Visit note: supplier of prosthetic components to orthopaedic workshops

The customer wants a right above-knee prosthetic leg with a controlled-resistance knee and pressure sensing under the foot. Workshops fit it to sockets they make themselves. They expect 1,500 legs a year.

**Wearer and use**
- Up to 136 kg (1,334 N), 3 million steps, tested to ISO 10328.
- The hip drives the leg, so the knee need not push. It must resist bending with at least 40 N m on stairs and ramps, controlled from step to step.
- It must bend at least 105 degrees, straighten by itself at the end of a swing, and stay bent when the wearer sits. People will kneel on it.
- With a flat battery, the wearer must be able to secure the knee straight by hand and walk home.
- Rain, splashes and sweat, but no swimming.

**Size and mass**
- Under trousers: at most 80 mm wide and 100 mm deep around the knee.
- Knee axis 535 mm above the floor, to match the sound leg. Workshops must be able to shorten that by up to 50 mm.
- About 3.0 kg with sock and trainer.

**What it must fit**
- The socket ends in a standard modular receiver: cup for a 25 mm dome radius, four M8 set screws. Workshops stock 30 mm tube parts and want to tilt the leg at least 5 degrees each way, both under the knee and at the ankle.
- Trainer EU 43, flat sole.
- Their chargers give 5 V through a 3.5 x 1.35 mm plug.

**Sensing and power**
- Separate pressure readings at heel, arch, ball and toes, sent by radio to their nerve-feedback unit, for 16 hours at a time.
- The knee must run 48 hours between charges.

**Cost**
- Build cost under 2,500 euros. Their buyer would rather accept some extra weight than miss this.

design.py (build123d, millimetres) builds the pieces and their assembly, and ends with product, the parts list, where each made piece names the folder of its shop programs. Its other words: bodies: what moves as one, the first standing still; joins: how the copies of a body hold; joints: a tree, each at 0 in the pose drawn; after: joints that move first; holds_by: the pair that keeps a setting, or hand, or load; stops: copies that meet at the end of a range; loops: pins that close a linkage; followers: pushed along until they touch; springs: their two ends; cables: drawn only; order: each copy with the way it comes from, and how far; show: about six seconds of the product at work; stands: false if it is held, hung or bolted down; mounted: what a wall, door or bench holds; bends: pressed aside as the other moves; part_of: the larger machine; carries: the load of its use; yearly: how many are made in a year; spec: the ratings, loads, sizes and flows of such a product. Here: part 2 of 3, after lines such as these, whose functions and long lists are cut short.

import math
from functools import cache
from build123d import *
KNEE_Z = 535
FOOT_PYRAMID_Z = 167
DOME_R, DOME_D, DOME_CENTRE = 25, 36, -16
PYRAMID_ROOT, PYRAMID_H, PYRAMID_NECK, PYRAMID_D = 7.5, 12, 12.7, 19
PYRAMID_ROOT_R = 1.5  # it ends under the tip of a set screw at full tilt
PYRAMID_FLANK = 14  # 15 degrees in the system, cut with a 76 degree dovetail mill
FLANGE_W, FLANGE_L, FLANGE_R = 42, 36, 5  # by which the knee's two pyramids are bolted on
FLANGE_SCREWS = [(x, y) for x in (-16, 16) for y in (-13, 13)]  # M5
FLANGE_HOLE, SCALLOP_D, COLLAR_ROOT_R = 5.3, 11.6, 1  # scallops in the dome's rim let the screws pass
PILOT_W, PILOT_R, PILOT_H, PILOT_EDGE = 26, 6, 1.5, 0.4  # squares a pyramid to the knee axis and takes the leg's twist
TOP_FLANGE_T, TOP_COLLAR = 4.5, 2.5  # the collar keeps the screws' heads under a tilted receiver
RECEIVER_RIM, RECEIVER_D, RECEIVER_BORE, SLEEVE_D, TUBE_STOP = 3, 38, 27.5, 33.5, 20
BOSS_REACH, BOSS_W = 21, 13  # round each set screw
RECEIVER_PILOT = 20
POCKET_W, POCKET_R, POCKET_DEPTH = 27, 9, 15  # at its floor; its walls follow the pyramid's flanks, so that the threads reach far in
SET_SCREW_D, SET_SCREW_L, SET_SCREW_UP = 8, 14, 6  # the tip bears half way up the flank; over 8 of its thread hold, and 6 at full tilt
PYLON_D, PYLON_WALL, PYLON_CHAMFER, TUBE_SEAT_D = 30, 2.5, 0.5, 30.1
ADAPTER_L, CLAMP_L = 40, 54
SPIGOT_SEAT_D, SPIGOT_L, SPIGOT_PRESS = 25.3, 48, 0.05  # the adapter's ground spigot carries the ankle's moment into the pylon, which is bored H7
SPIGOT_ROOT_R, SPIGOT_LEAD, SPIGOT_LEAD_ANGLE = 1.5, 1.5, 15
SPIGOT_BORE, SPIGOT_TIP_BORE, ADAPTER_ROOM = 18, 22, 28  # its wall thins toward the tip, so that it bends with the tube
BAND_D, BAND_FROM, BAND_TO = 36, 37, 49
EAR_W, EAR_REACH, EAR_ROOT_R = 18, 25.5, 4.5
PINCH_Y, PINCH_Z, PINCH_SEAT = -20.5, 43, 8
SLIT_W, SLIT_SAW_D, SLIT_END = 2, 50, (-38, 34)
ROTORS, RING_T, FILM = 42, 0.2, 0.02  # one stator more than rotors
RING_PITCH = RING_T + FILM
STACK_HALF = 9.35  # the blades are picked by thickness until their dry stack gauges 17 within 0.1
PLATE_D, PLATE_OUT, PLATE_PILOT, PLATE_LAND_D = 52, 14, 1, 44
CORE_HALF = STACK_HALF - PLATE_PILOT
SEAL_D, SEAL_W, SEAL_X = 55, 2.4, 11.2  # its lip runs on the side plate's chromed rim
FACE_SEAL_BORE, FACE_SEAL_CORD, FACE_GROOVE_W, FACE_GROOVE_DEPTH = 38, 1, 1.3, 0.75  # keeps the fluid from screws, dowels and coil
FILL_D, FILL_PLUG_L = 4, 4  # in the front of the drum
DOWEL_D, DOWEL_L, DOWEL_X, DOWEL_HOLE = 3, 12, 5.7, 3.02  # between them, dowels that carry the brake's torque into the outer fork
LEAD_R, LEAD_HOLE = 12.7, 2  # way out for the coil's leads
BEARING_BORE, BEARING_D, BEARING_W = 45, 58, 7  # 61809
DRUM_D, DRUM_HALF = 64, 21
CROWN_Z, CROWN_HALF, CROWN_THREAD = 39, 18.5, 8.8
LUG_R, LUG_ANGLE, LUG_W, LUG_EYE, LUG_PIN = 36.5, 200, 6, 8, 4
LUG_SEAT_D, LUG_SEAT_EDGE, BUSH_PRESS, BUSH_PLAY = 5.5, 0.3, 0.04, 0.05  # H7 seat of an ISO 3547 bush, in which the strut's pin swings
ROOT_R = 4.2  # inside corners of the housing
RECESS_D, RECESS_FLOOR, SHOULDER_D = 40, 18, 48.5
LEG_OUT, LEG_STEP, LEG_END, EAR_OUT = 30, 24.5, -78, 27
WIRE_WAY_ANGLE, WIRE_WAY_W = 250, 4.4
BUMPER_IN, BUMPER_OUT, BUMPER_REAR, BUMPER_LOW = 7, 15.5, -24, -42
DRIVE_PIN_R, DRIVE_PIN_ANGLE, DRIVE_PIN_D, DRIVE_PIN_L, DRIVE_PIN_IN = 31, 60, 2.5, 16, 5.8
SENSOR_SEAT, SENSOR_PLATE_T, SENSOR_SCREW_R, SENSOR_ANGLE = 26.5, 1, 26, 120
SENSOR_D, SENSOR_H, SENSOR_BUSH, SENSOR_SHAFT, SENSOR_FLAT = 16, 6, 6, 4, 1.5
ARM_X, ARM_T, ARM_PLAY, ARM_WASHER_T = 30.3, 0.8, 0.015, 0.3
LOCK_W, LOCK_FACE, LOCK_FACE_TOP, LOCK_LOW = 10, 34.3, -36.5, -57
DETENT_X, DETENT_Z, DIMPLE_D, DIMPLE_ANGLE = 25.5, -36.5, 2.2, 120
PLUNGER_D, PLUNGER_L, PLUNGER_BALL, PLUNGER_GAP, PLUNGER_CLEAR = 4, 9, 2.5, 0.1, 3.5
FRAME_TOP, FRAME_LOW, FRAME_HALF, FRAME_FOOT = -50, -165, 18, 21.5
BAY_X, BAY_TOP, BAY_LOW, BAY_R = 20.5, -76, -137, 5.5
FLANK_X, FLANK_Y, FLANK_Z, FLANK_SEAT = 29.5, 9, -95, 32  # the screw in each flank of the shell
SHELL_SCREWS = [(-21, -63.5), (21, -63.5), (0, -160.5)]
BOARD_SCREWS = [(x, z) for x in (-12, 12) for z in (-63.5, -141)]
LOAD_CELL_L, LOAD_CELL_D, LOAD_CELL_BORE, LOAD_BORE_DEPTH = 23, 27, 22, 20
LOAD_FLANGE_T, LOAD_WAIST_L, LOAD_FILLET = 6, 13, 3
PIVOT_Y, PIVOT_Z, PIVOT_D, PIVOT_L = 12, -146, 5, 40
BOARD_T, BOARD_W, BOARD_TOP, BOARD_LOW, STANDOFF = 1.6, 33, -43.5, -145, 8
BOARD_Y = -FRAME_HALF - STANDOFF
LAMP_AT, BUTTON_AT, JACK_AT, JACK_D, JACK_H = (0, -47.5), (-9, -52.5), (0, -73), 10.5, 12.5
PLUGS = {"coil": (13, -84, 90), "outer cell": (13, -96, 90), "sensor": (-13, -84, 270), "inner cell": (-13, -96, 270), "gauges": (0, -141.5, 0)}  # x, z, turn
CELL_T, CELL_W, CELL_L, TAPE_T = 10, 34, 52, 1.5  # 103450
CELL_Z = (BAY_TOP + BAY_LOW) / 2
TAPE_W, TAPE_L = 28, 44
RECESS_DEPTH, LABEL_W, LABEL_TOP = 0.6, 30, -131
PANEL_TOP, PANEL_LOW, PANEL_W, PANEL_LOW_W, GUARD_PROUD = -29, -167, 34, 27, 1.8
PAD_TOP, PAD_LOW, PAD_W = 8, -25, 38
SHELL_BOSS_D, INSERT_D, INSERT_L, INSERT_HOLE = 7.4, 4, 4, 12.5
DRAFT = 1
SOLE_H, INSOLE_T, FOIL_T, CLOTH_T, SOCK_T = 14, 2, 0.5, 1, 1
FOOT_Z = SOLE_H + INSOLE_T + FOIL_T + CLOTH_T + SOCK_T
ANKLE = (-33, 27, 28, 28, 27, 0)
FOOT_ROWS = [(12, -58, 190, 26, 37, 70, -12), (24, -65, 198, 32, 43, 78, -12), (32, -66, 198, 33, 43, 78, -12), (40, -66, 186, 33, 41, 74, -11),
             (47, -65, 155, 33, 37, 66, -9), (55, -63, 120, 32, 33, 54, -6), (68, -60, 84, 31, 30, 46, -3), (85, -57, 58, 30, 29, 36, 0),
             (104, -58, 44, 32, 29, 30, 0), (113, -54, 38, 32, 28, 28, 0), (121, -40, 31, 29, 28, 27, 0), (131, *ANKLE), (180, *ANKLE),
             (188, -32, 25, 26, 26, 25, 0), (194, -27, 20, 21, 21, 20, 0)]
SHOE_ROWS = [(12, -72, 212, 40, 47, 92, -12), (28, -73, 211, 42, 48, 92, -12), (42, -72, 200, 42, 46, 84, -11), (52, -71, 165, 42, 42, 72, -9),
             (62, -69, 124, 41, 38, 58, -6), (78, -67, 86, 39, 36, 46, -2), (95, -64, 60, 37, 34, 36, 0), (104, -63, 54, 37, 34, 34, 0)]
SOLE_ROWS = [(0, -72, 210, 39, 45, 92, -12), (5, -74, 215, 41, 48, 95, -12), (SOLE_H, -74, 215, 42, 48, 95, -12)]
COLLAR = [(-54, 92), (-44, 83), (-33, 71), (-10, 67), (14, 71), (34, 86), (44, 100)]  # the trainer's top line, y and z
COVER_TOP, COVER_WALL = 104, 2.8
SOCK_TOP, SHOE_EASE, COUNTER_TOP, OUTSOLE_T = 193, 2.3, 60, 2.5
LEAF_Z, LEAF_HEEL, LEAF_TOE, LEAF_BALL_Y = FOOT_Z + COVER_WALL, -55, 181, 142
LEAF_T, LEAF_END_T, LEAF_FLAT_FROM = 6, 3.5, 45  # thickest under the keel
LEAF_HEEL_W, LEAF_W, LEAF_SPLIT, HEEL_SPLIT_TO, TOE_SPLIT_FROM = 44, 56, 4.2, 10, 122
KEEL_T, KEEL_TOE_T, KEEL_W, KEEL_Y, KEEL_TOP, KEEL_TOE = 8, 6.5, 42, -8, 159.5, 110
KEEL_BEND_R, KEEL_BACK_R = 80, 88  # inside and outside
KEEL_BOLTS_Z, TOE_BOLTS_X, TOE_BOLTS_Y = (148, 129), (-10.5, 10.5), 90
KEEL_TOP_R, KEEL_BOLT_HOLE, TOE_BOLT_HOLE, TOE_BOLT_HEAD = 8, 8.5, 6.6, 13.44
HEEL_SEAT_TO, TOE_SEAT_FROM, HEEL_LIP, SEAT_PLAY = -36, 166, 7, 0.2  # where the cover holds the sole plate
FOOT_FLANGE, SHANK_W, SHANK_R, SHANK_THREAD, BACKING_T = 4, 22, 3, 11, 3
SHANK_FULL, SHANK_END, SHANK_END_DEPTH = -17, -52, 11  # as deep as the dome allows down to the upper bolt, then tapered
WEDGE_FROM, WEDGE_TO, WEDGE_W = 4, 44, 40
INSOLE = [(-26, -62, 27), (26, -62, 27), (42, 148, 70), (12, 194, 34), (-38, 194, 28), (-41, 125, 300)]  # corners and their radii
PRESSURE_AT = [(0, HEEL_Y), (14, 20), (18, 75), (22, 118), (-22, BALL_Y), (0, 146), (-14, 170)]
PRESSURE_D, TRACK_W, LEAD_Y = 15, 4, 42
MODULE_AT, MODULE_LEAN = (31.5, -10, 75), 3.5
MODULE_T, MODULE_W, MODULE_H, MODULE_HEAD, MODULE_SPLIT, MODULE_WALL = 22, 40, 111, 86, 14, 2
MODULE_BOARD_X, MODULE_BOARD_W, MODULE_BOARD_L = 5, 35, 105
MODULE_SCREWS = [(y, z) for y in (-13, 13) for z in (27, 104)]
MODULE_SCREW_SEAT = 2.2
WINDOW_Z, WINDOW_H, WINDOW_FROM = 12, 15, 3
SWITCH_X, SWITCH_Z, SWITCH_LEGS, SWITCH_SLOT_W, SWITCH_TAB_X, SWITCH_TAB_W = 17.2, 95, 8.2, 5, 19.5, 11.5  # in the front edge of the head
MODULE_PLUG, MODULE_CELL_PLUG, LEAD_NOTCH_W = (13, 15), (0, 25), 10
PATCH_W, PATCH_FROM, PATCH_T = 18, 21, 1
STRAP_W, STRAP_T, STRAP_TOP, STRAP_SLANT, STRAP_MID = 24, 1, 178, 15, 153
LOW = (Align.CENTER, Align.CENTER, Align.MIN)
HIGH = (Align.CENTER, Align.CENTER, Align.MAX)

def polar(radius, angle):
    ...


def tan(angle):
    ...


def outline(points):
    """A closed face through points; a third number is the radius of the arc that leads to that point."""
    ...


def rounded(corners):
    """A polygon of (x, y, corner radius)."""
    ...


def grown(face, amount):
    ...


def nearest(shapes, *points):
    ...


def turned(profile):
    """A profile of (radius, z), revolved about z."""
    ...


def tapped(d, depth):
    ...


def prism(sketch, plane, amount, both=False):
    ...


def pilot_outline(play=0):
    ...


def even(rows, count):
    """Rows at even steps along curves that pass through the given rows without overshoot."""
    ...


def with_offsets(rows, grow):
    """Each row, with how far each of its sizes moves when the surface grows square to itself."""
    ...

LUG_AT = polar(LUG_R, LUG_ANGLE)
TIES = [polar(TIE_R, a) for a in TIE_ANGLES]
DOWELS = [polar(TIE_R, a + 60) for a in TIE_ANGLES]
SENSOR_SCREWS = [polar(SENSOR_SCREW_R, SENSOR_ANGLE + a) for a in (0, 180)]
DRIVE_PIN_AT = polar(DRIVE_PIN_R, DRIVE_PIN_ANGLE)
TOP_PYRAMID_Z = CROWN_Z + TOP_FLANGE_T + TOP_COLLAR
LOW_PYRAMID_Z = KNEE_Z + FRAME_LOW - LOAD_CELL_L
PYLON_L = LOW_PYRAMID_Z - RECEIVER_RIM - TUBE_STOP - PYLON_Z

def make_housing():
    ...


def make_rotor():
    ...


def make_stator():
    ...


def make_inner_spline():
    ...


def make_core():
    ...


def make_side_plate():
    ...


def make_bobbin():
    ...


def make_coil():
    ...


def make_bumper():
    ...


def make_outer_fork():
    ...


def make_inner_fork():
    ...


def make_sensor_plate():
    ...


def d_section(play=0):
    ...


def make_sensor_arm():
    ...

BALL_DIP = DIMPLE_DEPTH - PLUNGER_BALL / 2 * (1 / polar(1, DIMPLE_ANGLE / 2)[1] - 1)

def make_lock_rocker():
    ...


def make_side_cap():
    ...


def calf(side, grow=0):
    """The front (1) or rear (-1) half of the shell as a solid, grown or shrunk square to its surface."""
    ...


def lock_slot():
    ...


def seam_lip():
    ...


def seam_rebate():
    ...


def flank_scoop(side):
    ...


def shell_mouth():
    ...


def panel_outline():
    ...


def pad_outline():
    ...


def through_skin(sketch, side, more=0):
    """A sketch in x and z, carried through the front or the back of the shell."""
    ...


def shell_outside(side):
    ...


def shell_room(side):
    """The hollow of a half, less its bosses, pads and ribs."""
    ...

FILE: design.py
def rear_windows():
    with BuildPart() as windows:
        for (x, z), d in ((LAMP_AT, 3.7), (BUTTON_AT, 4.2), (JACK_AT, JACK_D + 0.7)):
            with Locations(Plane((x, -31, z), z_dir=(0, -1, 0))):
                Cone(d / 2, d / 2 + 12 * tan(DRAFT), 12, align=LOW)
    return windows.part


def insert_holes():
    with BuildPart() as holes:
        with Locations(*[Plane((x, -FRAME_HALF, z), z_dir=(0, -1, 0)) for x, z in SHELL_SCREWS]):
            Cone(INSERT_D / 2, INSERT_D / 2 - INSERT_HOLE * tan(0.6), INSERT_HOLE, align=LOW)
    return holes.part


def flank_hole(side):
    with BuildPart() as hole:
        with Locations(Plane((0, FLANK_Y, FLANK_Z), z_dir=(side, 0, 0))):
            add(turned([(0, FLANK_X - 1), (1.65, FLANK_X - 1), (1.75, FLANK_SEAT), (3.1, FLANK_SEAT), (4, 70), (0, 70)]))
    return hole.part


def make_rear_shell():
    with BuildPart() as shell:
        add(shell_outside(-1))
        for cut in (shell_room(-1), shell_mouth(), lock_slot(), seam_rebate(), rear_windows(), insert_holes()):
            add(cut, mode=Mode.SUBTRACT)
    return shell.part


def make_front_shell():
    with BuildPart() as shell:
        add(shell_outside(1))
        for cut in (shell_room(1), shell_mouth(), lock_slot(), flank_hole(1), flank_hole(-1), flank_scoop(1), flank_scoop(-1)):
            add(cut, mode=Mode.SUBTRACT)
        add(seam_lip())
    return shell.part


def guard_face(field, groove):
    """All behind the face of a rubber guard, with a groove sunk in it."""
    with BuildPart() as part:
        add(through_skin(field, 1))
        add(calf(1, GUARD_PROUD), mode=Mode.INTERSECT)
        add(through_skin(groove, 1) - calf(1, GUARD_PROUD - 1), mode=Mode.SUBTRACT)
    return part.part


def panel_face():
    with BuildSketch() as groove:
        with Locations((0, PANEL_TOP - 4.5)):
            SlotOverall(17, 3)
        with Locations((0, PANEL_TOP - 36)):
            RectangleRounded(15, 54, 6)
            RectangleRounded(9, 48, 3, mode=Mode.SUBTRACT)
        with Locations((0, PANEL_LOW + 16)):
            RectangleRounded(10, 17, 3)
    return guard_face(panel_outline(), groove.sketch)


def pad_face():
    with BuildSketch() as groove:
        with Locations((0, (PAD_TOP + PAD_LOW) / 2 + 2)):
            RectangleRounded(20, 19, 7)
            RectangleRounded(15, 14, 4.5, mode=Mode.SUBTRACT)
    return guard_face(pad_outline(), groove.sketch)


def make_front_panel():
    with BuildPart() as panel:
        add(panel_face())
        add(calf(1, -RECESS_DEPTH), mode=Mode.SUBTRACT)
    return panel.part


def make_knee_pad():
    with BuildPart() as pad:
        add(pad_face())
        add(calf(1, -RECESS_DEPTH), mode=Mode.SUBTRACT)
    return pad.part


def make_knee_board():
    with BuildPart() as board:
        with BuildSketch():
            with Locations((0, (BOARD_TOP + BOARD_LOW) / 2)):
                RectangleRounded(BOARD_W, BOARD_TOP - BOARD_LOW, 3)
            with Locations(*BOARD_SCREWS):
                Circle(1.6, mode=Mode.SUBTRACT)
        extrude(amount=BOARD_T)
    return board.part


def cell_pad_outline():
    with BuildSketch() as sketch:
        RectangleRounded(TAPE_W, TAPE_L, 3)
    return sketch.sketch


def make_cell_pad():
    return prism(cell_pad_outline(), Plane.XY, TAPE_T)


# ---- Pyramids, load cell, receivers and pylon

def dome_z(r):
    return DOME_CENTRE + math.sqrt(DOME_R ** 2 - r * r)


PYRAMID_TOP = PYRAMID_ROOT + PYRAMID_H
PYRAMID_RUN_OUT = PYRAMID_ROOT_R / tan(45 - PYRAMID_FLANK / 2)  # of the root's round, along the floor and up the flank
PYRAMID_PROFILE = [(PYRAMID_D / 2 - 2, PYRAMID_TOP), (PYRAMID_D / 2, PYRAMID_TOP - 2.5), (PYRAMID_D / 2, dome_z(PYRAMID_D / 2)), (DOME_D / 2, dome_z(DOME_D / 2), DOME_R)]
COLLAR_PROFILE = [(DOME_D / 2, COLLAR_ROOT_R - TOP_COLLAR), (DOME_D / 2 + COLLAR_ROOT_R, -TOP_COLLAR, -COLLAR_ROOT_R)]
LOAD_FACE = LOAD_FLANGE_T - LOAD_CELL_L
LOAD_RIM = LOAD_FACE + LOAD_WAIST_L
LOAD_WAIST = [(DOME_D / 2, LOAD_RIM), (LOAD_CELL_D / 2 + LOAD_FILLET, LOAD_RIM), (LOAD_CELL_D / 2, LOAD_RIM - LOAD_FILLET, -LOAD_FILLET),
              (LOAD_CELL_D / 2, LOAD_FACE + LOAD_FILLET), (LOAD_CELL_D / 2 + LOAD_FILLET, LOAD_FACE, -LOAD_FILLET)]


def pyramid_on(base):
    """Dome and four-sided pyramid on a turned base."""
    with BuildPart() as part:
        add(turned([(0, PYRAMID_TOP), *PYRAMID_PROFILE, *base]))
        flank = rounded([(PYRAMID_NECK / 2, PYRAMID_ROOT, PYRAMID_ROOT_R), (PYRAMID_D, PYRAMID_ROOT, 0), (PYRAMID_D, PYRAMID_TOP, 0),
                         (PYRAMID_NECK / 2 + PYRAMID_H * tan(PYRAMID_FLANK), PYRAMID_TOP, 0)])
        cut = prism(flank, Plane.XZ, PYRAMID_D, both=True)
        for angle in range(0, 360, 90):
            add(cut, rotation=(0, 0, angle), mode=Mode.SUBTRACT)
    return part.part


def flange_outline():
    with BuildSketch() as sketch:
        RectangleRounded(FLANGE_W, FLANGE_L, FLANGE_R)
    return sketch.sketch


def flanged_pyramid(base, face, thickness, scallop_floor):
    """A pyramid on a turned base, which ends on the face of a bolted flange with a square pilot under it."""
    under = face - thickness
    with BuildPart() as part:
        add(pyramid_on([*base, (FLANGE_W, face), (FLANGE_W, under), (0, under)]))
        add(prism(flange_outline(), Plane.XY, DOME_D, both=True), mode=Mode.INTERSECT)
        with BuildPart(mode=Mode.SUBTRACT) as scallops:
            with Locations(*[(x, y, scallop_floor) for x, y in FLANGE_SCREWS]):
                Cylinder(SCALLOP_D / 2, PYRAMID_TOP, align=LOW)
            fillet(scallops.edges().group_by(Axis.Z)[0], COLLAR_ROOT_R)
        add(prism(pilot_outline(), Plane.XY.offset(under), -PILOT_H))
        chamfer(part.faces().sort_by(Axis.Z)[0].edges(), PILOT_EDGE)
        with Locations(*FLANGE_SCREWS):
            Hole(FLANGE_HOLE / 2)
    return part.part


def make_knee_pyramid():
    return flanged_pyramid(COLLAR_PROFILE, -TOP_COLLAR, TOP_FLANGE_T, -TOP_COLLAR)


def make_load_cell():
    """One piece with the lower pyramid: a hollow waist for the gauges between dome and flange."""
    with BuildPart() as cell:
        add(flanged_pyramid(LOAD_WAIST, LOAD_FACE, LOAD_FLANGE_T, LOAD_RIM - LOAD_FILLET))
        with BuildPart(mode=Mode.SUBTRACT) as bore:
            with Locations((0, 0, LOAD_BORE_DEPTH - LOAD_CELL_L)):
                Cylinder(LOAD_CELL_BORE / 2, LOAD_BORE_DEPTH + PILOT_H, align=HIGH)
            fillet(bore.edges().sort_by(Axis.Z)[-1], LOAD_FILLET)
    return cell.part


def shank_outline():
    """Seen from below; it runs out through the front of the dome's rim."""
    with BuildSketch() as sketch:
        with Locations((0, KEEL_Y)):
            RectangleRounded(SHANK_W, DOME_D, SHANK_R, align=(Align.CENTER, Align.MIN))
    return sketch.sketch


def shank_side():
    """Seen from the side, with all that lies above; the keel bends over its rounded end."""
    r = DOME_D / 2 + 1
    return rounded([(-r, 0, 0), (-r, SHANK_FULL, 0), (KEEL_Y, SHANK_FULL, 0), (KEEL_Y, SHANK_END, SHANK_R), (KEEL_Y + SHANK_END_DEPTH, SHANK_END, SHANK_R),
                    (r, SHANK_FULL, 0), (r, 0, 0)])


def make_foot_pyramid():
    with BuildPart() as pyramid:
        Box(2 * DOME_D, 2 * DOME_D, FOOT_FLANGE, align=HIGH)
        add(prism(shank_outline(), Plane.XY, SHANK_END))
        fillet(pyramid.faces().filter_by(Plane.XY).sort_by(Axis.Z)[1].inner_wires()[0].edges(), SHANK_R)
        Cylinder(DOME_D / 2, -SHANK_END, align=HIGH, mode=Mode.INTERSECT)
        add(prism(shank_side(), Plane.YZ, DOME_D, both=True), mode=Mode.INTERSECT)
        add(pyramid_on([(DOME_D / 2, 0), (0, 0)]))
        with Locations(*[Plane((0, KEEL_Y, z - FOOT_PYRAMID_Z), z_dir=(0, -1, 0)) for z in KEEL_BOLTS_Z]):
            add(tapped(8, SHANK_THREAD), mode=Mode.SUBTRACT)
    return pyramid.part


SEAT_EDGE = math.sqrt(DOME_R ** 2 - (RECEIVER_RIM - DOME_CENTRE) ** 2)
CUP_DEPTH = dome_z(RECEIVER_BORE / 2) - RECEIVER_RIM
# The cup, and a cone inside it that clears the root of a tilted pyramid
RECEIVER_SEAT = [(SEAT_EDGE, 0), (RECEIVER_BORE / 2, CUP_DEPTH, -DOME_R), (RECEIVER_PILOT / 2, CUP_DEPTH + (RECEIVER_BORE - RECEIVER_PILOT) / 2)]
RECEIVER_NOSE = [(RECEIVER_D / 2 - 1.5, 0), (BOSS_REACH, 10, -17)]
RECEIVER_WAIST = [(SLEEVE_D / 2, TUBE_STOP), (BOSS_REACH, 11, 14)]
ROOM_FROM, SPIGOT_R, SPIGOT_END = POCKET_DEPTH - 0.5, (SPIGOT_SEAT_D + SPIGOT_PRESS) / 2, ADAPTER_L + SPIGOT_L
SPIGOT_OUTSIDE = [(SPIGOT_R - SPIGOT_LEAD * tan(SPIGOT_LEAD_ANGLE), SPIGOT_END), (SPIGOT_R, SPIGOT_END - SPIGOT_LEAD), (SPIGOT_R, ADAPTER_L + SPIGOT_ROOT_R),
                  (SPIGOT_R + SPIGOT_ROOT_R, ADAPTER_L, -SPIGOT_ROOT_R)]
SPIGOT_INSIDE = [(SPIGOT_TIP_BORE / 2, SPIGOT_END), (SPIGOT_BORE / 2, ADAPTER_L)]
# In the pylon: a chamfer that clears the spigot's root, the seat, and a run-out to the drawn bore
SPIGOT_SEAT = [(SPIGOT_SEAT_D / 2 + SPIGOT_ROOT_R, 0), (SPIGOT_SEAT_D / 2, SPIGOT_ROOT_R), (SPIGOT_SEAT_D / 2, SPIGOT_L + 1), (PYLON_D / 2 - PYLON_WALL, SPIGOT_L + 3)]


def pyramid_room(top):
    return [(RECEIVER_BORE / 2, top), (RECEIVER_BORE / 2, ROOM_FROM), (RECEIVER_PILOT / 2, ROOM_FROM)]


def tube_seat(length):
    return [(TUBE_SEAT_D / 2 + 0.4, length), (TUBE_SEAT_D / 2, length - 1), (TUBE_SEAT_D / 2, TUBE_STOP), *pyramid_room(TUBE_STOP)]


def sleeve_end(length):
    return [(SLEEVE_D / 2 - 0.5, length), (SLEEVE_D / 2, length - 0.5)]


def set_screw_planes():
    """In a receiver: at the tip of each set screw, looking outward, square to the pyramid's flank."""
    r, z = PYRAMID_NECK / 2 + SET_SCREW_UP * tan(PYRAMID_FLANK), PYRAMID_ROOT + SET_SCREW_UP - RECEIVER_RIM
    return [Plane((*polar(r, a), z), z_dir=(*polar(1, a), -tan(PYRAMID_FLANK))) for a in range(0, 360, 90)]


def receiver_bosses():
    """Seen along the tube: what stays of the turned bulge."""
    with BuildSketch() as sketch:
        Circle(RECEIVER_D / 2)
        for angle in (0, 90):
            Rectangle(2 * BOSS_REACH + 4 * ROOT_R, BOSS_W, rotation=angle)
        fillet(sketch.vertices().filter_by(lambda v: math.hypot(v.X, v.Y) < BOSS_REACH), ROOT_R)
    return sketch.sketch


def receiver(length, bore):
    with BuildPart() as part:
        add(turned([(0, length), *sleeve_end(length), *RECEIVER_WAIST, RECEIVER_NOSE[1][:2], (*RECEIVER_NOSE[0], -RECEIVER_NOSE[1][2]), (0, 0)]))
        add(prism(receiver_bosses(), Plane.XY, length), mode=Mode.INTERSECT)
        add(turned([(0, 0), *RECEIVER_SEAT, *bore[::-1], (0, length)]), mode=Mode.SUBTRACT)
        with BuildSketch(Plane.XY.offset(POCKET_DEPTH).reverse()):
            RectangleRounded(POCKET_W, POCKET_W, POCKET_R)
        extrude(amount=POCKET_DEPTH, taper=PYRAMID_FLANK, mode=Mode.SUBTRACT)
        with Locations(*set_screw_planes()):
            Cylinder(SET_SCREW_D / 2, BOSS_REACH, align=LOW, mode=Mode.SUBTRACT)
    return part.part


def make_tube_adapter():
    with BuildPart() as adapter:
        add(receiver(ADAPTER_L, [SPIGOT_INSIDE[-1], (SPIGOT_BORE / 2, ADAPTER_ROOM), *pyramid_room(ADAPTER_ROOM)]))
        add(turned(SPIGOT_OUTSIDE + SPIGOT_INSIDE[::-1]))
    return adapter.part


def clamp_band():
    with BuildSketch() as sketch:
        Circle(BAND_D / 2)
        add(rounded([(-EAR_W / 2, 0, 0), (-EAR_W / 2, -EAR_REACH, 1), (EAR_W / 2, -EAR_REACH, 1), (EAR_W / 2, 0, 0)]))
        fillet(nearest(sketch.vertices(), (EAR_W / 2, -PYLON_D / 2), (-EAR_W / 2, -PYLON_D / 2)), EAR_ROOT_R)
    return sketch.sketch


def make_tube_clamp():
    with BuildPart() as clamp:
        add(receiver(CLAMP_L, tube_seat(CLAMP_L)))
        with BuildSketch(Plane.XY.offset(BAND_FROM)):
            add(clamp_band())
            Circle(TUBE_SEAT_D / 2 + 1, mode=Mode.SUBTRACT)
        extrude(amount=BAND_TO - BAND_FROM)
        with BuildSketch(Plane.YZ):  # the slit ends in the saw's round
            with Locations((SLIT_END[0], SLIT_END[1] + CLAMP_L / 2)):
                SlotCenterToCenter(CLAMP_L, SLIT_SAW_D, rotation=90)
        extrude(amount=SLIT_W / 2, both=True, mode=Mode.SUBTRACT)
        with Locations(Plane((PINCH_SEAT, PINCH_Y, PINCH_Z), z_dir=(1, 0, 0))):
            Cylinder(4.5, EAR_W, align=LOW, mode=Mode.SUBTRACT)
            Cylinder(2.65, PINCH_SEAT, align=HIGH, mode=Mode.SUBTRACT)
            Hole(2.5)
    return clamp.part

def make_pylon():
    with BuildPart() as pylon:
        add(ring(PYLON_D - 2 * PYLON_WALL, PYLON_D, PYLON_L))
        chamfer(pylon.edges().filter_by(GeomType.CIRCLE).group_by(SortBy.RADIUS)[-1].sort_by(Axis.Z)[-1], PYLON_CHAMFER)
        add(turned([(0, 0), *SPIGOT_SEAT, (0, SPIGOT_SEAT[-1][1])]), mode=Mode.SUBTRACT)
    return pylon.part


# ---- Foot. Keel and sole plate are a bought carbon spring. The wearer's weight bends it 18 mm at the ball and 12 at the heel,
# and stresses its laminate to 470 MPa at most

LEAF_TOP = LEAF_Z + LEAF_T
KEEL_FLAT = LEAF_TOP + KEEL_TOE_T


def keel_side():
    rear = KEEL_Y - KEEL_T
    return rounded([(KEEL_Y, KEEL_TOP, 0), (KEEL_Y, KEEL_FLAT, KEEL_BEND_R), (KEEL_TOE, KEEL_FLAT, 4), (KEEL_TOE, LEAF_TOP, 1.5), (rear, LEAF_TOP, KEEL_BACK_R), (rear, KEEL_TOP, 0)])


def keel_back():
    """Seen from behind, with its rounded top."""
    return rounded([(-KEEL_W / 2, 0, 0), (KEEL_W / 2, 0, 0), (KEEL_W / 2, KEEL_TOP, KEEL_TOP_R), (-KEEL_W / 2, KEEL_TOP, KEEL_TOP_R)])


def make_keel():
    with BuildPart() as keel:
        add(prism(keel_side(), Plane.YZ, KEEL_W, both=True))
        add(prism(keel_back(), Plane.XZ, 2 * KEEL_TOE, both=True), mode=Mode.INTERSECT)
        with Locations(*[Plane((0, KEEL_Y, z), z_dir=(0, 1, 0)) for z in KEEL_BOLTS_Z]):
            Hole(KEEL_BOLT_HOLE / 2)
        with Locations(*[(x, TOE_BOLTS_Y, LEAF_Z) for x in TOE_BOLTS_X]):
            Hole(TOE_BOLT_HOLE / 2)
    return keel.part


def leaf_plan():
    """Narrow at the heel, wide at the ball, longest at the big toe."""
    return rounded([(-LEAF_HEEL_W / 2, LEAF_HEEL, 18), (LEAF_HEEL_W / 2, LEAF_HEEL, 18), (LEAF_W / 2, LEAF_BALL_Y, 30), (LEAF_W / 2 - 16, LEAF_TOE, 8),
                    (-LEAF_W / 2, LEAF_TOE, 12), (-LEAF_W / 2, TOE_BOLTS_Y, 300)])


def leaf_splits():
    with BuildSketch() as sketch:
        for end, root in ((LEAF_HEEL - LEAF_SPLIT, HEEL_SPLIT_TO), (LEAF_TOE + LEAF_SPLIT, TOE_SPLIT_FROM)):
            with Locations((0, (end + root) / 2)):
                SlotOverall(abs(end - root), LEAF_SPLIT, rotation=90)
    return sketch.sketch


LEAF_TAPERS = [(LEAF_HEEL, LEAF_Z + LEAF_END_T), (LEAF_FLAT_FROM, LEAF_TOP), (KEEL_TOE, LEAF_TOP), (LEAF_TOE, LEAF_Z + LEAF_END_T)]


def leaf_side():
    return outline([(LEAF_HEEL, LEAF_Z), *LEAF_TAPERS, (LEAF_TOE, LEAF_Z)][::-1])


def make_sole_leaf():
    with BuildPart() as leaf:
        add(prism(leaf_side(), Plane.YZ, LEAF_W, both=True))
        add(prism(leaf_plan(), Plane.XY, COVER_TOP), mode=Mode.INTERSECT)
        add(prism(leaf_splits(), Plane.XY, COVER_TOP), mode=Mode.SUBTRACT)
        with Locations(*[Plane((x, TOE_BOLTS_Y, LEAF_Z), z_dir=(0, 0, -1)) for x in TOE_BOLTS_X]):
            CounterSinkHole(TOE_BOLT_HOLE / 2, TOE_BOLT_HEAD / 2, counter_sink_angle=90)
    return leaf.part


def make_heel_wedge():
    with BuildPart() as wedge:
        with BuildSketch(Plane.YZ) as gap:
            with Locations((WEDGE_FROM, LEAF_Z)):
                Rectangle(WEDGE_TO - WEDGE_FROM, LEAF_T + 30, align=Align.MIN)
            add([keel_side(), leaf_side()], mode=Mode.SUBTRACT)
        extrude(gap.sketch.faces().sort_by(Axis.Z)[0], amount=WEDGE_W / 2, both=True)
    return wedge.part


def backing_outline():
    pitch = KEEL_BOLTS_Z[0] - KEEL_BOLTS_Z[1]
    with BuildSketch() as sketch:
        SlotCenterToCenter(pitch, SHANK_W, rotation=90)
        with GridLocations(0, pitch, 1, 2):
            Circle(KEEL_BOLT_HOLE / 2, mode=Mode.SUBTRACT)
    return sketch.sketch


def make_backing_plate():
    return prism(backing_outline(), Plane.XY, BACKING_T)


def footprint(heel, toe, heel_half, ball_half, nose, tip, full=0.6):
    """A level section of foot or shoe: round heel, two sides, and a nose that leans to the big toe."""
    a, b = heel + heel_half, toe - nose
    right, left = ([[(0, heel), (s * full * heel_half, heel), (s * heel_half, a - full * heel_half), (s * heel_half, a)],
                    [(s * heel_half, a), (s * heel_half, a + (b - a) / 2), (s * ball_half, b - (b - a) / 3), (s * ball_half, b)],
                    [(s * ball_half, b), (s * ball_half, b + full * nose), (tip + s * full * ball_half, toe), (tip, toe)]] for s in (1, -1))
    return Wire([Edge.make_bezier(*points) for points in right + [p[::-1] for p in left[::-1]]])


def last(rows, count, grow, low, high):
    """A foot-shaped solid through rows, grown square to its surface, between two heights."""
    sections = [Pos(0, 0, z) * footprint(heel - more[1], toe + more[2], heel_half + more[3], ball_half + more[4], nose + more[2] / 2, tip)
                for (z, heel, toe, heel_half, ball_half, nose, tip), more in with_offsets(even(rows, count), grow)]
    with BuildPart() as part:
        add(Solid.make_loft(sections))
        with Locations((0, 0, low)):
            Box(200, 600, high - low, align=LOW, mode=Mode.INTERSECT)
    return part.part


def foot_form(grow, low, high):
    return last(FOOT_ROWS, 30, grow, low, high)


def cover_room():
    """The hollow of the cover. A rim on its floor holds the sole plate: under a lip at the heel, and in a slot at the toe."""
    with BuildPart() as seats:
        with BuildSketch():
            with Locations((0, HEEL_SEAT_TO - LEAF_W / 2), (0, TOE_SEAT_FROM + LEAF_W / 2)):
                Rectangle(2 * LEAF_W, LEAF_W)
            add(grown(leaf_plan(), SEAT_PLAY + COVER_WALL), mode=Mode.INTERSECT)
        extrude(amount=LEAF_Z + LEAF_END_T + 1.2 + COVER_WALL)
        with BuildPart(mode=Mode.SUBTRACT):
            add(prism(grown(leaf_plan(), SEAT_PLAY), Plane.XY, COVER_TOP))
            add(prism(grown(leaf_side(), SEAT_PLAY), Plane.YZ, LEAF_W, both=True), mode=Mode.INTERSECT)
        with BuildSketch():
            with Locations((0, LEAF_HEEL + HEEL_LIP)):
                RectangleRounded(LEAF_HEEL_W - HEEL_LIP, LEAF_W, 12, align=(Align.CENTER, Align.MIN))
        extrude(amount=COVER_TOP, mode=Mode.SUBTRACT)
    with BuildPart() as room:
        add(foot_form(-COVER_WALL, LEAF_Z, COVER_TOP + 1))
        add(seats.part, mode=Mode.SUBTRACT)
    return room.part


def make_foot_cover():
    with BuildPart() as cover:
        add(foot_form(0, FOOT_Z, COVER_TOP))
        add(cover_room(), mode=Mode.SUBTRACT)
    return cover.part


def make_sock():
    with BuildPart() as sock:
        add(foot_form(SOCK_T, FOOT_Z - SOCK_T, SOCK_TOP))
        add(foot_form(0, FOOT_Z, SOCK_TOP - SOCK_T), mode=Mode.SUBTRACT)
        with Locations((0, 0, SOCK_TOP)):
            Cylinder(SLEEVE_D / 2, 4 * SOCK_T, mode=Mode.SUBTRACT)
    return sock.part


@cache
def shoe_form(grow=0):
    return last(SHOE_ROWS, 16, grow, SOLE_H, COLLAR[-1][1])


def make_shoe_upper():
    with BuildPart() as upper:
        add(shoe_form())
        add(foot_form(SHOE_EASE, SOLE_H - 1, COVER_TOP), mode=Mode.SUBTRACT)
        with BuildSketch(Plane.YZ):
            with BuildLine():
                Spline(*COLLAR, tangents=((1, 0), (1, 2)))
                Polyline(COLLAR[-1], (COLLAR[-1][0], 120), (-90, 120), (-90, COLLAR[0][1]), COLLAR[0])
            make_face()
        extrude(amount=60, both=True, mode=Mode.SUBTRACT)
    return upper.part


def make_heel_counter():
    with BuildPart() as counter:
        add(prism(rounded([(-90, 0, 0), (0, 0, 0), (-22, COUNTER_TOP - 8, 14), (-90, COUNTER_TOP + 3, 0)]), Plane.YZ, 60, both=True))
        add(shoe_form(1), mode=Mode.INTERSECT)
        add(shoe_form(), mode=Mode.SUBTRACT)
    return counter.part


def sole_layer(low, high):
    """The part of the sole between two lines that follow its rocker."""
    def rocker(z):
        return [(-90, z), (110, z), (230, z + 9, -800)] if z < SOLE_H else [(-90, z + 1), (230, z + 1)]

    with BuildPart() as layer:
        add(last(SOLE_ROWS, 5, 0, -1, SOLE_H + 1))
        add(prism(outline([*rocker(low), (230, 30), (-90, 30)]), Plane.YZ, 60, both=True), mode=Mode.INTERSECT)
        add(prism(outline([*rocker(high), (230, 30), (-90, 30)]), Plane.YZ, 60, both=True), mode=Mode.SUBTRACT)
    return layer.part


def make_outsole():
    return sole_layer(0, OUTSOLE_T)


def make_midsole():
    return sole_layer(OUTSOLE_T, SOLE_H)


# ---- Insole

def foil_outline():
    """A seat for each sensor, and ways for their leads to the outer side of the arch."""
    ys = [y for _, y in PRESSURE_AT]
    with BuildSketch() as sketch:
        add(rounded(INSOLE))
        with Locations(*PRESSURE_AT):
            Circle(PRESSURE_D / 2 + 0.25, mode=Mode.SUBTRACT)
        with Locations((0, (min(ys) + max(ys)) / 2)):
            SlotCenterToCenter(max(ys) - min(ys), TRACK_W, rotation=90, mode=Mode.SUBTRACT)
        for x, y in [*PRESSURE_AT, (50, LEAD_Y)]:
            if x:
                with Locations((x / 2, y)):
                    SlotCenterToCenter(abs(x), TRACK_W, mode=Mode.SUBTRACT)
    return sketch.sketch


def make_insole_base():
    return prism(rounded(INSOLE), Plane.XY, INSOLE_T)


def make_insole_foil():
    return prism(foil_outline(), Plane.XY, FOIL_T)


def make_insole_cloth():
    return prism(rounded(INSOLE), Plane.XY, CLOTH_T)


# ---- Ankle module: z is its thickness, from the side that lies on the ankle; y runs up

def module_outline(inset=0):
    waist, head = MODULE_W / 2 - inset, MODULE_HEAD + inset / 2
    half = [(waist, inset, 3 - inset), (waist, head, 1), (waist + 2, head + 2, 1), (waist + 2, MODULE_H - inset, 4 - inset)]
    return rounded(half + [(-x, y, r) for x, y, r in half[::-1]])


def module_form(face, inset=0):
    """A drafted block from the seam to a face."""
    with BuildPart() as form:
        with BuildSketch(Plane((0, 0, MODULE_SPLIT), (math.copysign(1, face - MODULE_SPLIT), 0, 0), (0, 0, face - MODULE_SPLIT))):
            add(module_outline(inset))
        extrude(amount=abs(face - MODULE_SPLIT) - inset, taper=DRAFT)
        fillet(form.faces().sort_by_distance((0, MODULE_H / 2, face))[0].edges(), 0.6)
    return form.part


def module_half(face, posts_to, post_d):
    """A tray with a post at each screw."""
    floor = face + math.copysign(MODULE_WALL, MODULE_SPLIT - face)
    with BuildPart() as half:
        add(module_form(face))
        add(module_form(face, MODULE_WALL), mode=Mode.SUBTRACT)
        with Locations(*MODULE_SCREWS):
            add(turned([(0, posts_to), (post_d / 2, posts_to), (post_d / 2 + abs(floor - posts_to) * tan(DRAFT), floor), (0, floor)]))
    return half.part


def module_screw_holes():
    with BuildPart() as holes:
        with Locations(*MODULE_SCREWS):
            add(turned([(0, 0), (2.45, 0), (2.4, MODULE_SCREW_SEAT), (1.35, MODULE_SCREW_SEAT), (1.3, MODULE_BOARD_X), (0, MODULE_BOARD_X)]))
    return holes.part


def make_module_case():
    with BuildPart() as case:
        add(module_half(0, MODULE_BOARD_X, 7.5))
        add(module_screw_holes(), mode=Mode.SUBTRACT)
        parts = MODULE_BOARD_X + BOARD_T
        # Charging window, way in for the insole's lead, and slot for the switch's lever
        for side, y, height, z in ((-1, WINDOW_Z, WINDOW_H, WINDOW_FROM), (1, MODULE_PLUG[1], LEAD_NOTCH_W, parts), (1, SWITCH_Z, SWITCH_SLOT_W, parts + 0.6)):
            with BuildSketch(Plane.XY.offset(z)):
                with Locations((side * MODULE_W / 2, y)):
                    Rectangle(3 * MODULE_WALL, height)
            extrude(amount=MODULE_SPLIT, taper=-DRAFT, mode=Mode.SUBTRACT)
    return case.part


def make_module_lid():
    with BuildPart() as lid:
        add(module_half(MODULE_T, MODULE_BOARD_X + BOARD_T, 4.6))
        with Locations(*[(x, y, MODULE_BOARD_X + BOARD_T) for x, y in MODULE_SCREWS]):
            Cone(0.92, 0.86, 5.7, align=LOW, mode=Mode.SUBTRACT)
    return lid.part


def make_module_board():
    with BuildPart() as board:
        with BuildSketch():
            with Locations((0, MODULE_H / 2)):
                RectangleRounded(MODULE_BOARD_W, MODULE_BOARD_L, 1.5)
            with Locations((0, SWITCH_Z)):
                RectangleRounded(SWITCH_TAB_X, SWITCH_TAB_W, 0.8, align=(Align.MIN, Align.CENTER))
            fillet(nearest(vertices(), *[(MODULE_BOARD_W / 2, SWITCH_Z + s * SWITCH_TAB_W / 2) for s in (1, -1)]), 1)
            with Locations(*MODULE_SCREWS):
                Circle(1.35, mode=Mode.SUBTRACT)
            with Locations((SWITCH_X, SWITCH_Z)), GridLocations(0, SWITCH_LEGS, 1, 2):
                Circle(0.75, mode=Mode.SUBTRACT)
        extrude(amount=BOARD_T)
    return board.part


def make_tape_patch():
    """It lies across the module's seam."""
    under = [(x, -abs(x) * tan(DRAFT)) for x in (1 - MODULE_SPLIT, 0, 1 + PATCH_W - MODULE_SPLIT)]
    return prism(outline(under + [(x, z + PATCH_T) for x, z in under[::-1]]), Plane.XZ, (MODULE_HEAD - 1 - PATCH_FROM) / 2, both=True)


def round_ankle(grow):
    heel, toe, heel_half, ball_half, nose, tip = ANKLE
    return Face(footprint(heel - grow, toe + grow, heel_half + grow, ball_half + grow, nose + grow / 2, tip))


def strap_loop(grow, end):
    """Round the ankle, over the first turn, and on to the patches on both edges of the module."""
    first = SOCK_T + STRAP_T - 0.2 + grow
    rear, front = (MODULE_AT[1] + s * (MODULE_W / 2 + PATCH_T + grow) for s in (-1, 1))
    with BuildSketch() as sketch:
        add(round_ankle(first))
        Polygon((0, ANKLE[0] - first), (MODULE_AT[0] + 3, rear), (end, rear), (end, front), (MODULE_AT[0] + 3 + grow / 2, front),
                (17 + grow / 2, ANKLE[1] + first - 4), (0, 0), align=None)
    return sketch.sketch


def make_ankle_band():
    end = MODULE_AT[0] + PATCH_W + 3
    slant = [(x, STRAP_MID - min(x, MODULE_AT[0]) * tan(STRAP_SLANT)) for x in (-40, MODULE_AT[0], end)]
    with BuildPart() as band:
        with BuildSketch(Plane.XY.offset(COVER_TOP)):
            add(strap_loop(STRAP_T, end))
            add(strap_loop(0, end + 1), mode=Mode.SUBTRACT)
        extrude(amount=SOCK_TOP - COVER_TOP)
        add(prism(outline([(x, z - STRAP_W / 2) for x, z in slant] + [(x, z + STRAP_W / 2) for x, z in slant[::-1]]), Plane.XZ, 50, both=True), mode=Mode.INTERSECT)
        with BuildSketch(Plane.XY.offset(STRAP_TOP)):
            add(round_ankle(SOCK_T + STRAP_T))
            add(round_ankle(SOCK_T), mode=Mode.SUBTRACT)
        extrude(amount=-STRAP_W)
    return band.part


# ---- Bought parts

def ring(bore, outer, length):
    with BuildPart() as part:
        Cylinder(outer / 2, length, align=LOW)
        Hole(bore / 2)
    return part.part


def screw(d, length, head, key, key_depth):
    """A screw with a hexagon socket; head is its profile from the shank up."""
    top = head[-1][1]
    with BuildPart() as part:
        add(turned([(0, -length), (d / 2 - min(0.12 * d, 0.6), -length), (d / 2, min(0.12 * d, 0.6) - length), *head, (0, top)]))
        with BuildSketch(Plane.XY.offset(top)):
            RegularPolygon(key / 2, 6, major_radius=False)
        extrude(amount=-key_depth, mode=Mode.SUBTRACT)
    return part.part


def cap_screw(d, length):
    across, key = {2: (3.8, 1.5), 3: (5.5, 2.5), 5: (8.5, 4)}[d]
    return screw(d, length, [(d / 2, 0), (across / 2, 0), (across / 2, 0.9 * d), (across / 2 - 0.08 * d, d)], key, 0.55 * d)


def button_screw(d, length):
    across, key = {2.5: (4.7, 1.5), 3: (5.7, 2), 5: (9.5, 3), 8: (14, 5)}[d]
    return screw(d, length, [(d / 2, 0), (across / 2, 0), (across / 2, 0.08 * d), (0.62 * key, 0.55 * d, -0.6 * across)], key, 0.35 * d)


def sunk_screw(d, length):
    return screw(d, length, [(d / 2, -0.62 * d), (1.12 * d, 0)], {2.5: 1.5, 4: 2.5, 6: 4}[d], 0.4 * d)


def make_set_screw():
    return screw(SET_SCREW_D, SET_SCREW_L, [(SET_SCREW_D / 2, 0)], 4, 5.4)


def make_module_screw():
    return turned([(0, -9.5), (0.2, -9.5), (1.1, -7.7), (1.1, 0), (2.1, 0), (2.1, 1), (1.4, 1.8), (0, 1.8)])


def nut(d, flats, height, collar=0):
    with BuildPart() as part:
        with BuildSketch():
            RegularPolygon(flats / 2, 6, major_radius=False)
        extrude(amount=height)
        if collar:
            Cylinder(0.45 * flats, height + collar, align=LOW)
        Hole(d / 2)
    return part.part


def pin(d, length):
    with BuildPart() as part:
        Cylinder(d / 2, length, align=LOW)
        chamfer(part.edges().filter_by(GeomType.CIRCLE), d / 10)
    return part.part


def make_standoff():
    with BuildPart() as part:
        with BuildSketch():
            RegularPolygon(2.75, 6, major_radius=False)
        extrude(amount=STANDOFF)
        Cylinder(1.5, 6, align=HIGH)
        with Locations((0, 0, STANDOFF)):
            Hole(1.5, 6)
    return part.part


def bearing_ring(bore, outer):
    with BuildPart() as part:
        with BuildSketch(Plane.XZ):
            with Locations(((bore + outer) / 4, BEARING_W / 2)):
                Rectangle((outer - bore) / 2, BEARING_W)
            chamfer(vertices(), 0.3)
        revolve(axis=Axis.Z)
    return part.part


def make_bearing_outer():
    with BuildPart() as part:
        add(bearing_ring(BEARING_D - 4.4, BEARING_D))
        with Locations((0, 0, 0.4)):  # balls, cage and both seals
            add(ring(BEARING_BORE + 4.5, BEARING_D - 4, BEARING_W - 0.8))
    return part.part


def make_bearing_inner():
    return bearing_ring(BEARING_BORE, BEARING_BORE + 4.4)


def o_ring(bore, cord):
    with BuildPart() as seal:
        Torus((bore + cord) / 2, cord / 2)
    return seal.part


def make_lip_seal():
    """A jacket round a spring, open toward the fluid, and 0.15 larger than its seat."""
    inner, outer = PLATE_D / 2, (SEAL_D + 0.15) / 2
    return turned([(inner + 0.15, 0), (inner, 0.6), (inner + 0.2, SEAL_W), (outer - 0.15, SEAL_W), (outer, SEAL_W - 0.3), (outer, 0), (outer - 0.45, 0),
                   (outer - 0.45, SEAL_W - 0.9), (inner + 0.5, SEAL_W - 0.9), (inner + 0.5, 0)])


def make_lug_bush():
    with BuildPart() as bush:
        Cylinder((LUG_SEAT_D + BUSH_PRESS) / 2, LUG_W)
        chamfer(bush.edges().filter_by(GeomType.CIRCLE), LUG_SEAT_EDGE)
        Hole((LUG_PIN + BUSH_PLAY) / 2)
    return bush.part


def make_sensor_case():
    with BuildPart() as case:
        Cylinder(SENSOR_D / 2, SENSOR_H, align=HIGH)
        add(ring(SENSOR_SHAFT + 0.05, SENSOR_BUSH, 3.2))
    return case.part


def make_sensor_shaft():
    shoulder = ARM_X - SENSOR_SEAT
    with BuildPart() as shaft:
        Cylinder(SENSOR_SHAFT / 2, shoulder, align=LOW)
        with Locations((0, 0, shoulder)):
            Cylinder(SENSOR_SHAFT / 2 + 0.6, 0.5, align=HIGH)
        add(prism(d_section(), Plane.XY.offset(shoulder), ARM_T - 0.1))
        with Locations((0, 0, shoulder + ARM_T)):
            Hole(1, 4)
    return shaft.part


def make_plunger_body():
    r, room = PLUNGER_D / 2, PLUNGER_BALL / 2 + 0.05
    with BuildPart() as body:
        add(turned([(0, -PLUNGER_L), (r - 0.3, -PLUNGER_L), (r, 0.3 - PLUNGER_L), (r, -0.3), (r - 0.3, 0), (room, 0), (room, -0.6 * PLUNGER_L), (0, -0.6 * PLUNGER_L)]))
        with Locations((0, 0, -PLUNGER_L)):
            Box(PLUNGER_D, 0.6, 1.4, mode=Mode.SUBTRACT)
    return body.part


def make_plunger_ball():
    with BuildPart() as ball:
        with Locations((0, 0, PLUNGER_GAP + BALL_DIP - PLUNGER_BALL / 2)):
            Sphere(PLUNGER_BALL / 2)
    return ball.part


def pouch_cell(thickness):
    with BuildPart() as cell:
        Box(CELL_W, CELL_L, thickness, align=LOW)
        fillet(cell.edges().filter_by(Axis.Y), 0.3 * thickness)
    return cell.part


def make_strain_gauge():
    with BuildPart() as gauge:
        Cylinder(LOAD_CELL_D / 2 + 0.3, 5)
        Hole(LOAD_CELL_D / 2)
        with Locations((LOAD_CELL_D / 2, 0, 0)):
            Box(4, 6, 5, mode=Mode.INTERSECT)
    return gauge.part


def make_pressure_sensor():
    with BuildPart() as sensor:
        Cylinder(PRESSURE_D / 2, FOIL_T, align=LOW)
    return sensor.part


def make_lamp():
    return turned([(0, 0), (1.9, 0), (1.9, 4), (1.5, 4), (1.5, 7.2), (0, 8.7, -1.5)])


def make_power_button():
    with BuildPart() as button:
        Box(6, 6, 3.5, align=LOW)
        Cylinder(1.75, 9.5, align=LOW)
    return button.part


def make_slide_switch():
    """Its lever points along +x, and stands at the "on" end of its 2 mm of travel."""
    with BuildPart() as switch:
        Box(4.4, 8.6, 4.7, align=LOW)
        with Locations((4.2, -1, 2.4)):
            Box(4, 2, 2)
    return switch.part


def make_charging_jack():
    r = JACK_D / 2
    return turned([(0, 0), (r, 0), (r, JACK_H - 0.5), (r - 0.5, JACK_H), (1.95, JACK_H), (1.95, 3.5), (0.65, 3.5), (0.65, 11), (0, 11)])


def make_jack_cap():
    return turned([(0.7, -5), (1.8, -5), (1.95, -4), (1.95, 0), (3.5, 0), (3.5, 0.5), (3, 1), (0, 1), (0, -1), (0.7, -1)])


def make_strain_relief():
    """It slides into a notch of the wall, and the lid presses it shut on the lead."""
    height = MODULE_SPLIT - MODULE_BOARD_X - BOARD_T
    with BuildPart() as relief:
        Box(MODULE_WALL + 2, LEAD_NOTCH_W + 2, height + 0.6, align=LOW)
        with GridLocations(0, LEAD_NOTCH_W + 2.2, 1, 2):
            Box(MODULE_WALL + 0.3, 2, 2 * height, align=LOW, mode=Mode.SUBTRACT)
        with Locations((0, 0, 1.5)):
            Box(2 * LEAD_NOTCH_W, 3, 0.5, mode=Mode.SUBTRACT)
    return relief.part


def plug(ways):
    """Side-entry header with its keyed plug; the lead leaves toward -y."""
    with BuildPart() as part:
        Box(ways + 2, 4.3, 2.9, align=LOW)
        with Locations((0, -2.5, 0.3)):
            Box(ways + 1, 2, 2.4, align=LOW)
    return part.part


def power_plug(ways):
    """Low header with its keyed plug, which is pressed in from above; the lead leaves toward -y."""
    with BuildPart() as part:
        Box(1.2 * ways + 1.8, 4.5, 1.6, align=LOW)
    return part.part


# ---- Places

KNEE = Location((0, 0, KNEE_Z))
LOW_PYRAMID = Location((0, 0, LOW_PYRAMID_Z), (0, 180, 0))
CLAMP = LOW_PYRAMID * Location((0, 0, RECEIVER_RIM))
ADAPTER = Location((0, 0, FOOT_PYRAMID_Z + RECEIVER_RIM))
STRUT_WAY = Vector(0, LUG_AT[0] - PIVOT_Y, LUG_AT[1] - PIVOT_Z).normalized()
GUIDE = KNEE * Location(Plane((0, PIVOT_Y, PIVOT_Z), (1, 0, 0), STRUT_WAY))
ROD = KNEE * Location(Plane((0, *LUG_AT), (1, 0, 0), -STRUT_WAY))
BOARD = KNEE * Location(Plane.XZ.offset(-BOARD_Y))
MODULE = Location(MODULE_AT, (0, MODULE_LEAN, 0)) * Location(Plane.YZ)
PLUNGER = KNEE * Location(Plane((DETENT_X, LOCK_W / 2 + PLUNGER_GAP, DETENT_Z), z_dir=(0, -1, 0)))
SET_SCREWS = [place * Location(plane.offset(SET_SCREW_L)) for place in (CLAMP, ADAPTER) for plane in set_screw_planes()]
SIDES = (1, -1)
OUT, IN, FRONT, REAR, UP, DOWN = (1, 0, 0), (-1, 0, 0), (0, 1, 0), (0, -1, 0), (0, 0, 1), (0, 0, -1)
MODULE_CELL = MODULE * Location((0, sum(y for _, y in MODULE_SCREWS) / 4, MODULE_T - MODULE_WALL), (0, 180, 0))


def sideways(side, x, y=0, z=0, turn=0):
    """In the knee: local z points out of that side; turn is measured from the front toward the top."""
    return KNEE * Location(Plane((side * x, y, z), (0, *polar(1, turn)) if turn else (0, side, 0), (side, 0, 0)))


def facing(way, x, y, z):
    return Location(Plane((x, y, z), z_dir=way))


# ---- Leads and cords

POLES = ((0.5, "red plastic"), (-0.5, "black plastic"))


def shin_lead(d, finish, *points):
    return {"d": d, "finish": finish, "through": [["shin", (x, y, z + KNEE_Z)] for x, y, z in points]}


def to_plug(side, name):
    x, z, _ = PLUGS[name]
    reach, height = (3.5, 1.5) if name == "sensor" else (2.25, 1)
    return [(x + side * 7.5, BOARD_Y - 2.7, z + 0.8), (x + side * reach, BOARD_Y - BOARD_T - height, z)]


def down_the_fork(side, name):
    groove = [(side * (EAR_OUT + 1.3), *polar(r, WIRE_WAY_ANGLE)) for r in (21, 34, 48)]
    return [*groove, (side * 28, -20.8, -57), (side * 26.6, -22.5, -66), (side * 25, -26, -77), *to_plug(side, name)]


def cell_leads(side, name):
    x, z = side * (BAY_X - TAPE_T - CELL_T / 2), CELL_Z + CELL_L / 2 - 3
    way = [(x, -CELL_W / 2, z), (x + side * 3.5, -21.5, z - 1), (x + side * 8.5, -25, z - 7), *to_plug(side, name)]
    cores = ((1.5, 0.8, "black plastic"), (0.5, 0.5, "yellow plastic"), (-0.5, 0.5, "yellow plastic"), (-1.5, 0.8, "red plastic"))  # the thermistor's pair between the poles
    return [shin_lead(d, finish, *[(a, b, c + lane) for a, b, c in way]) for lane, d, finish in cores]


def on_surface(solid, points):
    return [tuple(solid.distance_to_with_closest_points(p)[1]) for p in points]


def insole_leads():
    """A flat pair from each sensor; they leave the arch side by side, and rise between sock and shoe to the module."""
    z, leads = SOLE_H + INSOLE_T + FOIL_T / 2, []
    rise = on_surface(foot_form((SOCK_T + SHOE_EASE) / 2, SOLE_H, COVER_TOP), [(38, LEAD_Y - (h - 20) / 4, h) for h in (20, 25, 32, 42, 54, 66, 78, 86)])
    mouth = (MODULE * Location((MODULE_PLUG[0] + 3.5, MODULE_PLUG[1], MODULE_BOARD_X + BOARD_T + 1.5))).position
    for k, (x, y) in enumerate(PRESSURE_AT):
        lane, way, side = (k - 3) * 0.4, math.copysign(1, LEAD_Y - y), math.copysign(1, x)
        start = [(x - side * PRESSURE_D / 2, y), (lane + side * 2, y), (lane, y + way * 2), (lane, y + way * 5)] if x else [(lane, y + way * (PRESSURE_D / 2 + a)) for a in (0, 3)]
        run = [*start, (lane, LEAD_Y - way * 5), (lane, LEAD_Y - way * 2.5), (3, LEAD_Y + lane), (6, LEAD_Y + lane), (28, LEAD_Y + lane), (33, LEAD_Y + lane)]
        loop = [(36, 26 + lane, 102), (41, 31 + lane, 117), (51 + lane, 35, 119 + lane), (59 + lane, 36, 111), (56 + lane, 32, 97), (mouth.X + 3, 21, mouth.Z + lane),
                (mouth.X, 11, mouth.Z + lane), (mouth.X, mouth.Y, mouth.Z + lane)]
        points = [*[(*p, z) for p in run], *[(a, b + lane, c) for a, b, c in rise], *loop]
        leads.append({"d": 0.4, "finish": "blue plastic", "through": [["foot", p] for p in points]})
    return leads


def round_heel(z, sweep):
    return [(x, y - 30, z) for x, y in (polar(55, a - 90) for a in range(-sweep, sweep + 1, 15))]


def shoe_cords():
    """The lace, the piping round the collar and across the vamp, the seams of heel tab and welt, and the fold of the sock."""
    lace = [(x, 128 - 5.5 * k, 70 + 0.17 * k * k) for k, x in enumerate([16, 0, -20, 0] * 4)][:-1]
    collar = [(30, -62, 80), (38, -52, 69), (43, -38, 60), (44, -20, 57), (44, 0, 58), (43, 20, 63), (40, 38, 76)]
    vamp = [(52, 70, 17), (52, 88, 27), (51, 104, 38), (46, 116, 50), (34, 120, 61)]
    tab = [(28, -66, z) for z in (62, 70, 78, 86)]
    cords = [(3, "dark grey fabric", shoe_form(1.6), lace),
             *[(3, "white fabric", shoe_form(1.6), [(s * x, y, z) for x, y, z in line]) for s in SIDES for line in (collar, vamp)],
             *[(1, "black fabric", shoe_form(0.6), [(s * x, y, z) for x, y, z in tab]) for s in SIDES],
             (1, "black fabric", shoe_form(1.6), round_heel(SOLE_H + 5, 105)),
             (3, "#26272b fabric", foot_form(SOCK_T + 1.6, SOLE_H, SOCK_TOP), round_heel(COVER_TOP + 9, 75))]
    return [{"d": d, "finish": finish, "through": [["foot", p] for p in on_surface(form, line)]} for d, finish, form, line in cords]


def copies(name, count, first=1):
    return [f"{name}-{k}" for k in range(first, first + count)]


def put(names, way=None, travel=40, **how):
    return {"put": [names] if isinstance(names, str) else names, **({"from": way, "travel": travel} if way else {}), **how}


def thread(male, d, pitch, start, end, along=UP):
    return {"male": male, "d": d, "pitch": pitch, "from": [start * a for a in along], "to": [end * a for a in along]}


def made(folder, material, finish, **more):
    return {"folder": folder, "material": material, "finish": finish, **more}


def unit(name, material, finish, grams, **more):
    return {"bought": name, "material": material, "finish": finish, "grams": grams, **more}


if __name__ == "__main__":
    rotor, stator, side_plate, seal = make_rotor(), make_stator(), make_side_plate(), make_lip_seal()
    bearing_outer, bearing_inner = make_bearing_outer(), make_bearing_inner()
    bumper, side_cap, cell_pad, tape_patch = make_bumper(), make_side_cap(), make_cell_pad(), make_tape_patch()
    gauge, pressure_sensor, standoff, set_screw = make_strain_gauge(), make_pressure_sensor(), make_standoff(), make_set_screw()
    assembly = Compound(children=[
        KNEE * make_housing(),  # Housing-1
        KNEE * Location((0, 0, TOP_PYRAMID_Z)) * make_knee_pyramid(),  # Knee pyramid-1
        *[KNEE * Location((*at, CROWN_Z + TOP_FLANGE_T)) * button_screw(5, 12) for at in FLANGE_SCREWS],  # Pyramid screw

        *[sideways(1, (2 * k - ROTORS) * RING_PITCH - RING_T / 2) * stator for k in range(ROTORS + 1)],  # Stator
        *[sideways(1, (2 * k + 1 - ROTORS) * RING_PITCH - RING_T / 2) * rotor for k in range(ROTORS)],  # Rotor
        sideways(1, 0) * make_inner_spline(),  # Inner spline-1
        sideways(1, 0) * make_core(),  # Core-1
        sideways(1, 0) * make_bobbin(),  # Bobbin-1
        sideways(1, 0) * make_coil(),  # Coil-1
        *[sideways(s, 0) * side_plate for s in SIDES],  # Side plate
        sideways(1, CORE_HALF, 0, -LEAD_R) * ring(1.3, LEAD_HOLE, RECESS_FLOOR + 0.5 - CORE_HALF),  # Lead grommet-1
        *[sideways(s, SEAL_X) * seal for s in SIDES],  # Seal
        *[sideways(s, STACK_HALF + FACE_GROOVE_DEPTH / 2) * o_ring(FACE_SEAL_BORE, FACE_SEAL_CORD) for s in SIDES],  # Face seal
        KNEE * facing(FRONT, 0, DRUM_D / 2 - 0.1, 0) * screw(FILL_D, FILL_PLUG_L, [(FILL_D / 2, 0)], 2, 2),  # Filling plug-1
        *[sideways(s, PLATE_OUT) * bearing_outer for s in SIDES],  # Bearing outer ring
        *[sideways(s, PLATE_OUT) * bearing_inner for s in SIDES],  # Bearing inner ring
        KNEE * make_outer_fork(),  # Outer fork-1
        KNEE * make_inner_fork(),  # Inner fork-1
        *[sideways(s, DOWEL_X, *at) * pin(DOWEL_D, DOWEL_L) for s in SIDES for at in DOWELS],  # Brake dowel
        *[sideways(s, RECESS_FLOOR, *at) * cap_screw(3, 14) for s in SIDES for at in TIES],  # Brake screw
        *[sideways(1, x) * bumper for x in (BUMPER_IN, -BUMPER_OUT)],  # Bumper
        sideways(-1, DRUM_HALF - DRIVE_PIN_IN, *DRIVE_PIN_AT) * pin(DRIVE_PIN_D, DRIVE_PIN_L),  # Drive pin-1
        sideways(-1, SENSOR_SEAT, turn=SENSOR_ANGLE) * make_sensor_plate(),  # Sensor plate-1
        sideways(-1, SENSOR_SEAT) * make_sensor_case(),  # Angle sensor-1
        sideways(-1, SENSOR_SEAT, turn=DRIVE_PIN_ANGLE) * make_sensor_shaft(),  # Angle sensor shaft-1
        sideways(-1, SENSOR_SEAT + SENSOR_PLATE_T) * nut(SENSOR_BUSH, 8, 2),  # Sensor nut-1
        *[sideways(-1, SENSOR_SEAT + SENSOR_PLATE_T, *at) * button_screw(2.5, 5) for at in SENSOR_SCREWS],  # Sensor screw
        sideways(-1, ARM_X, turn=DRIVE_PIN_ANGLE) * make_sensor_arm(),  # Sensor arm-1
        sideways(-1, ARM_X + ARM_T) * ring(2.2, 5, ARM_WASHER_T),  # Arm washer-1
        sideways(-1, ARM_X + ARM_T + ARM_WASHER_T) * cap_screw(2, 3),  # Arm screw-1
        KNEE * make_lock_rocker(),  # Lock rocker-1
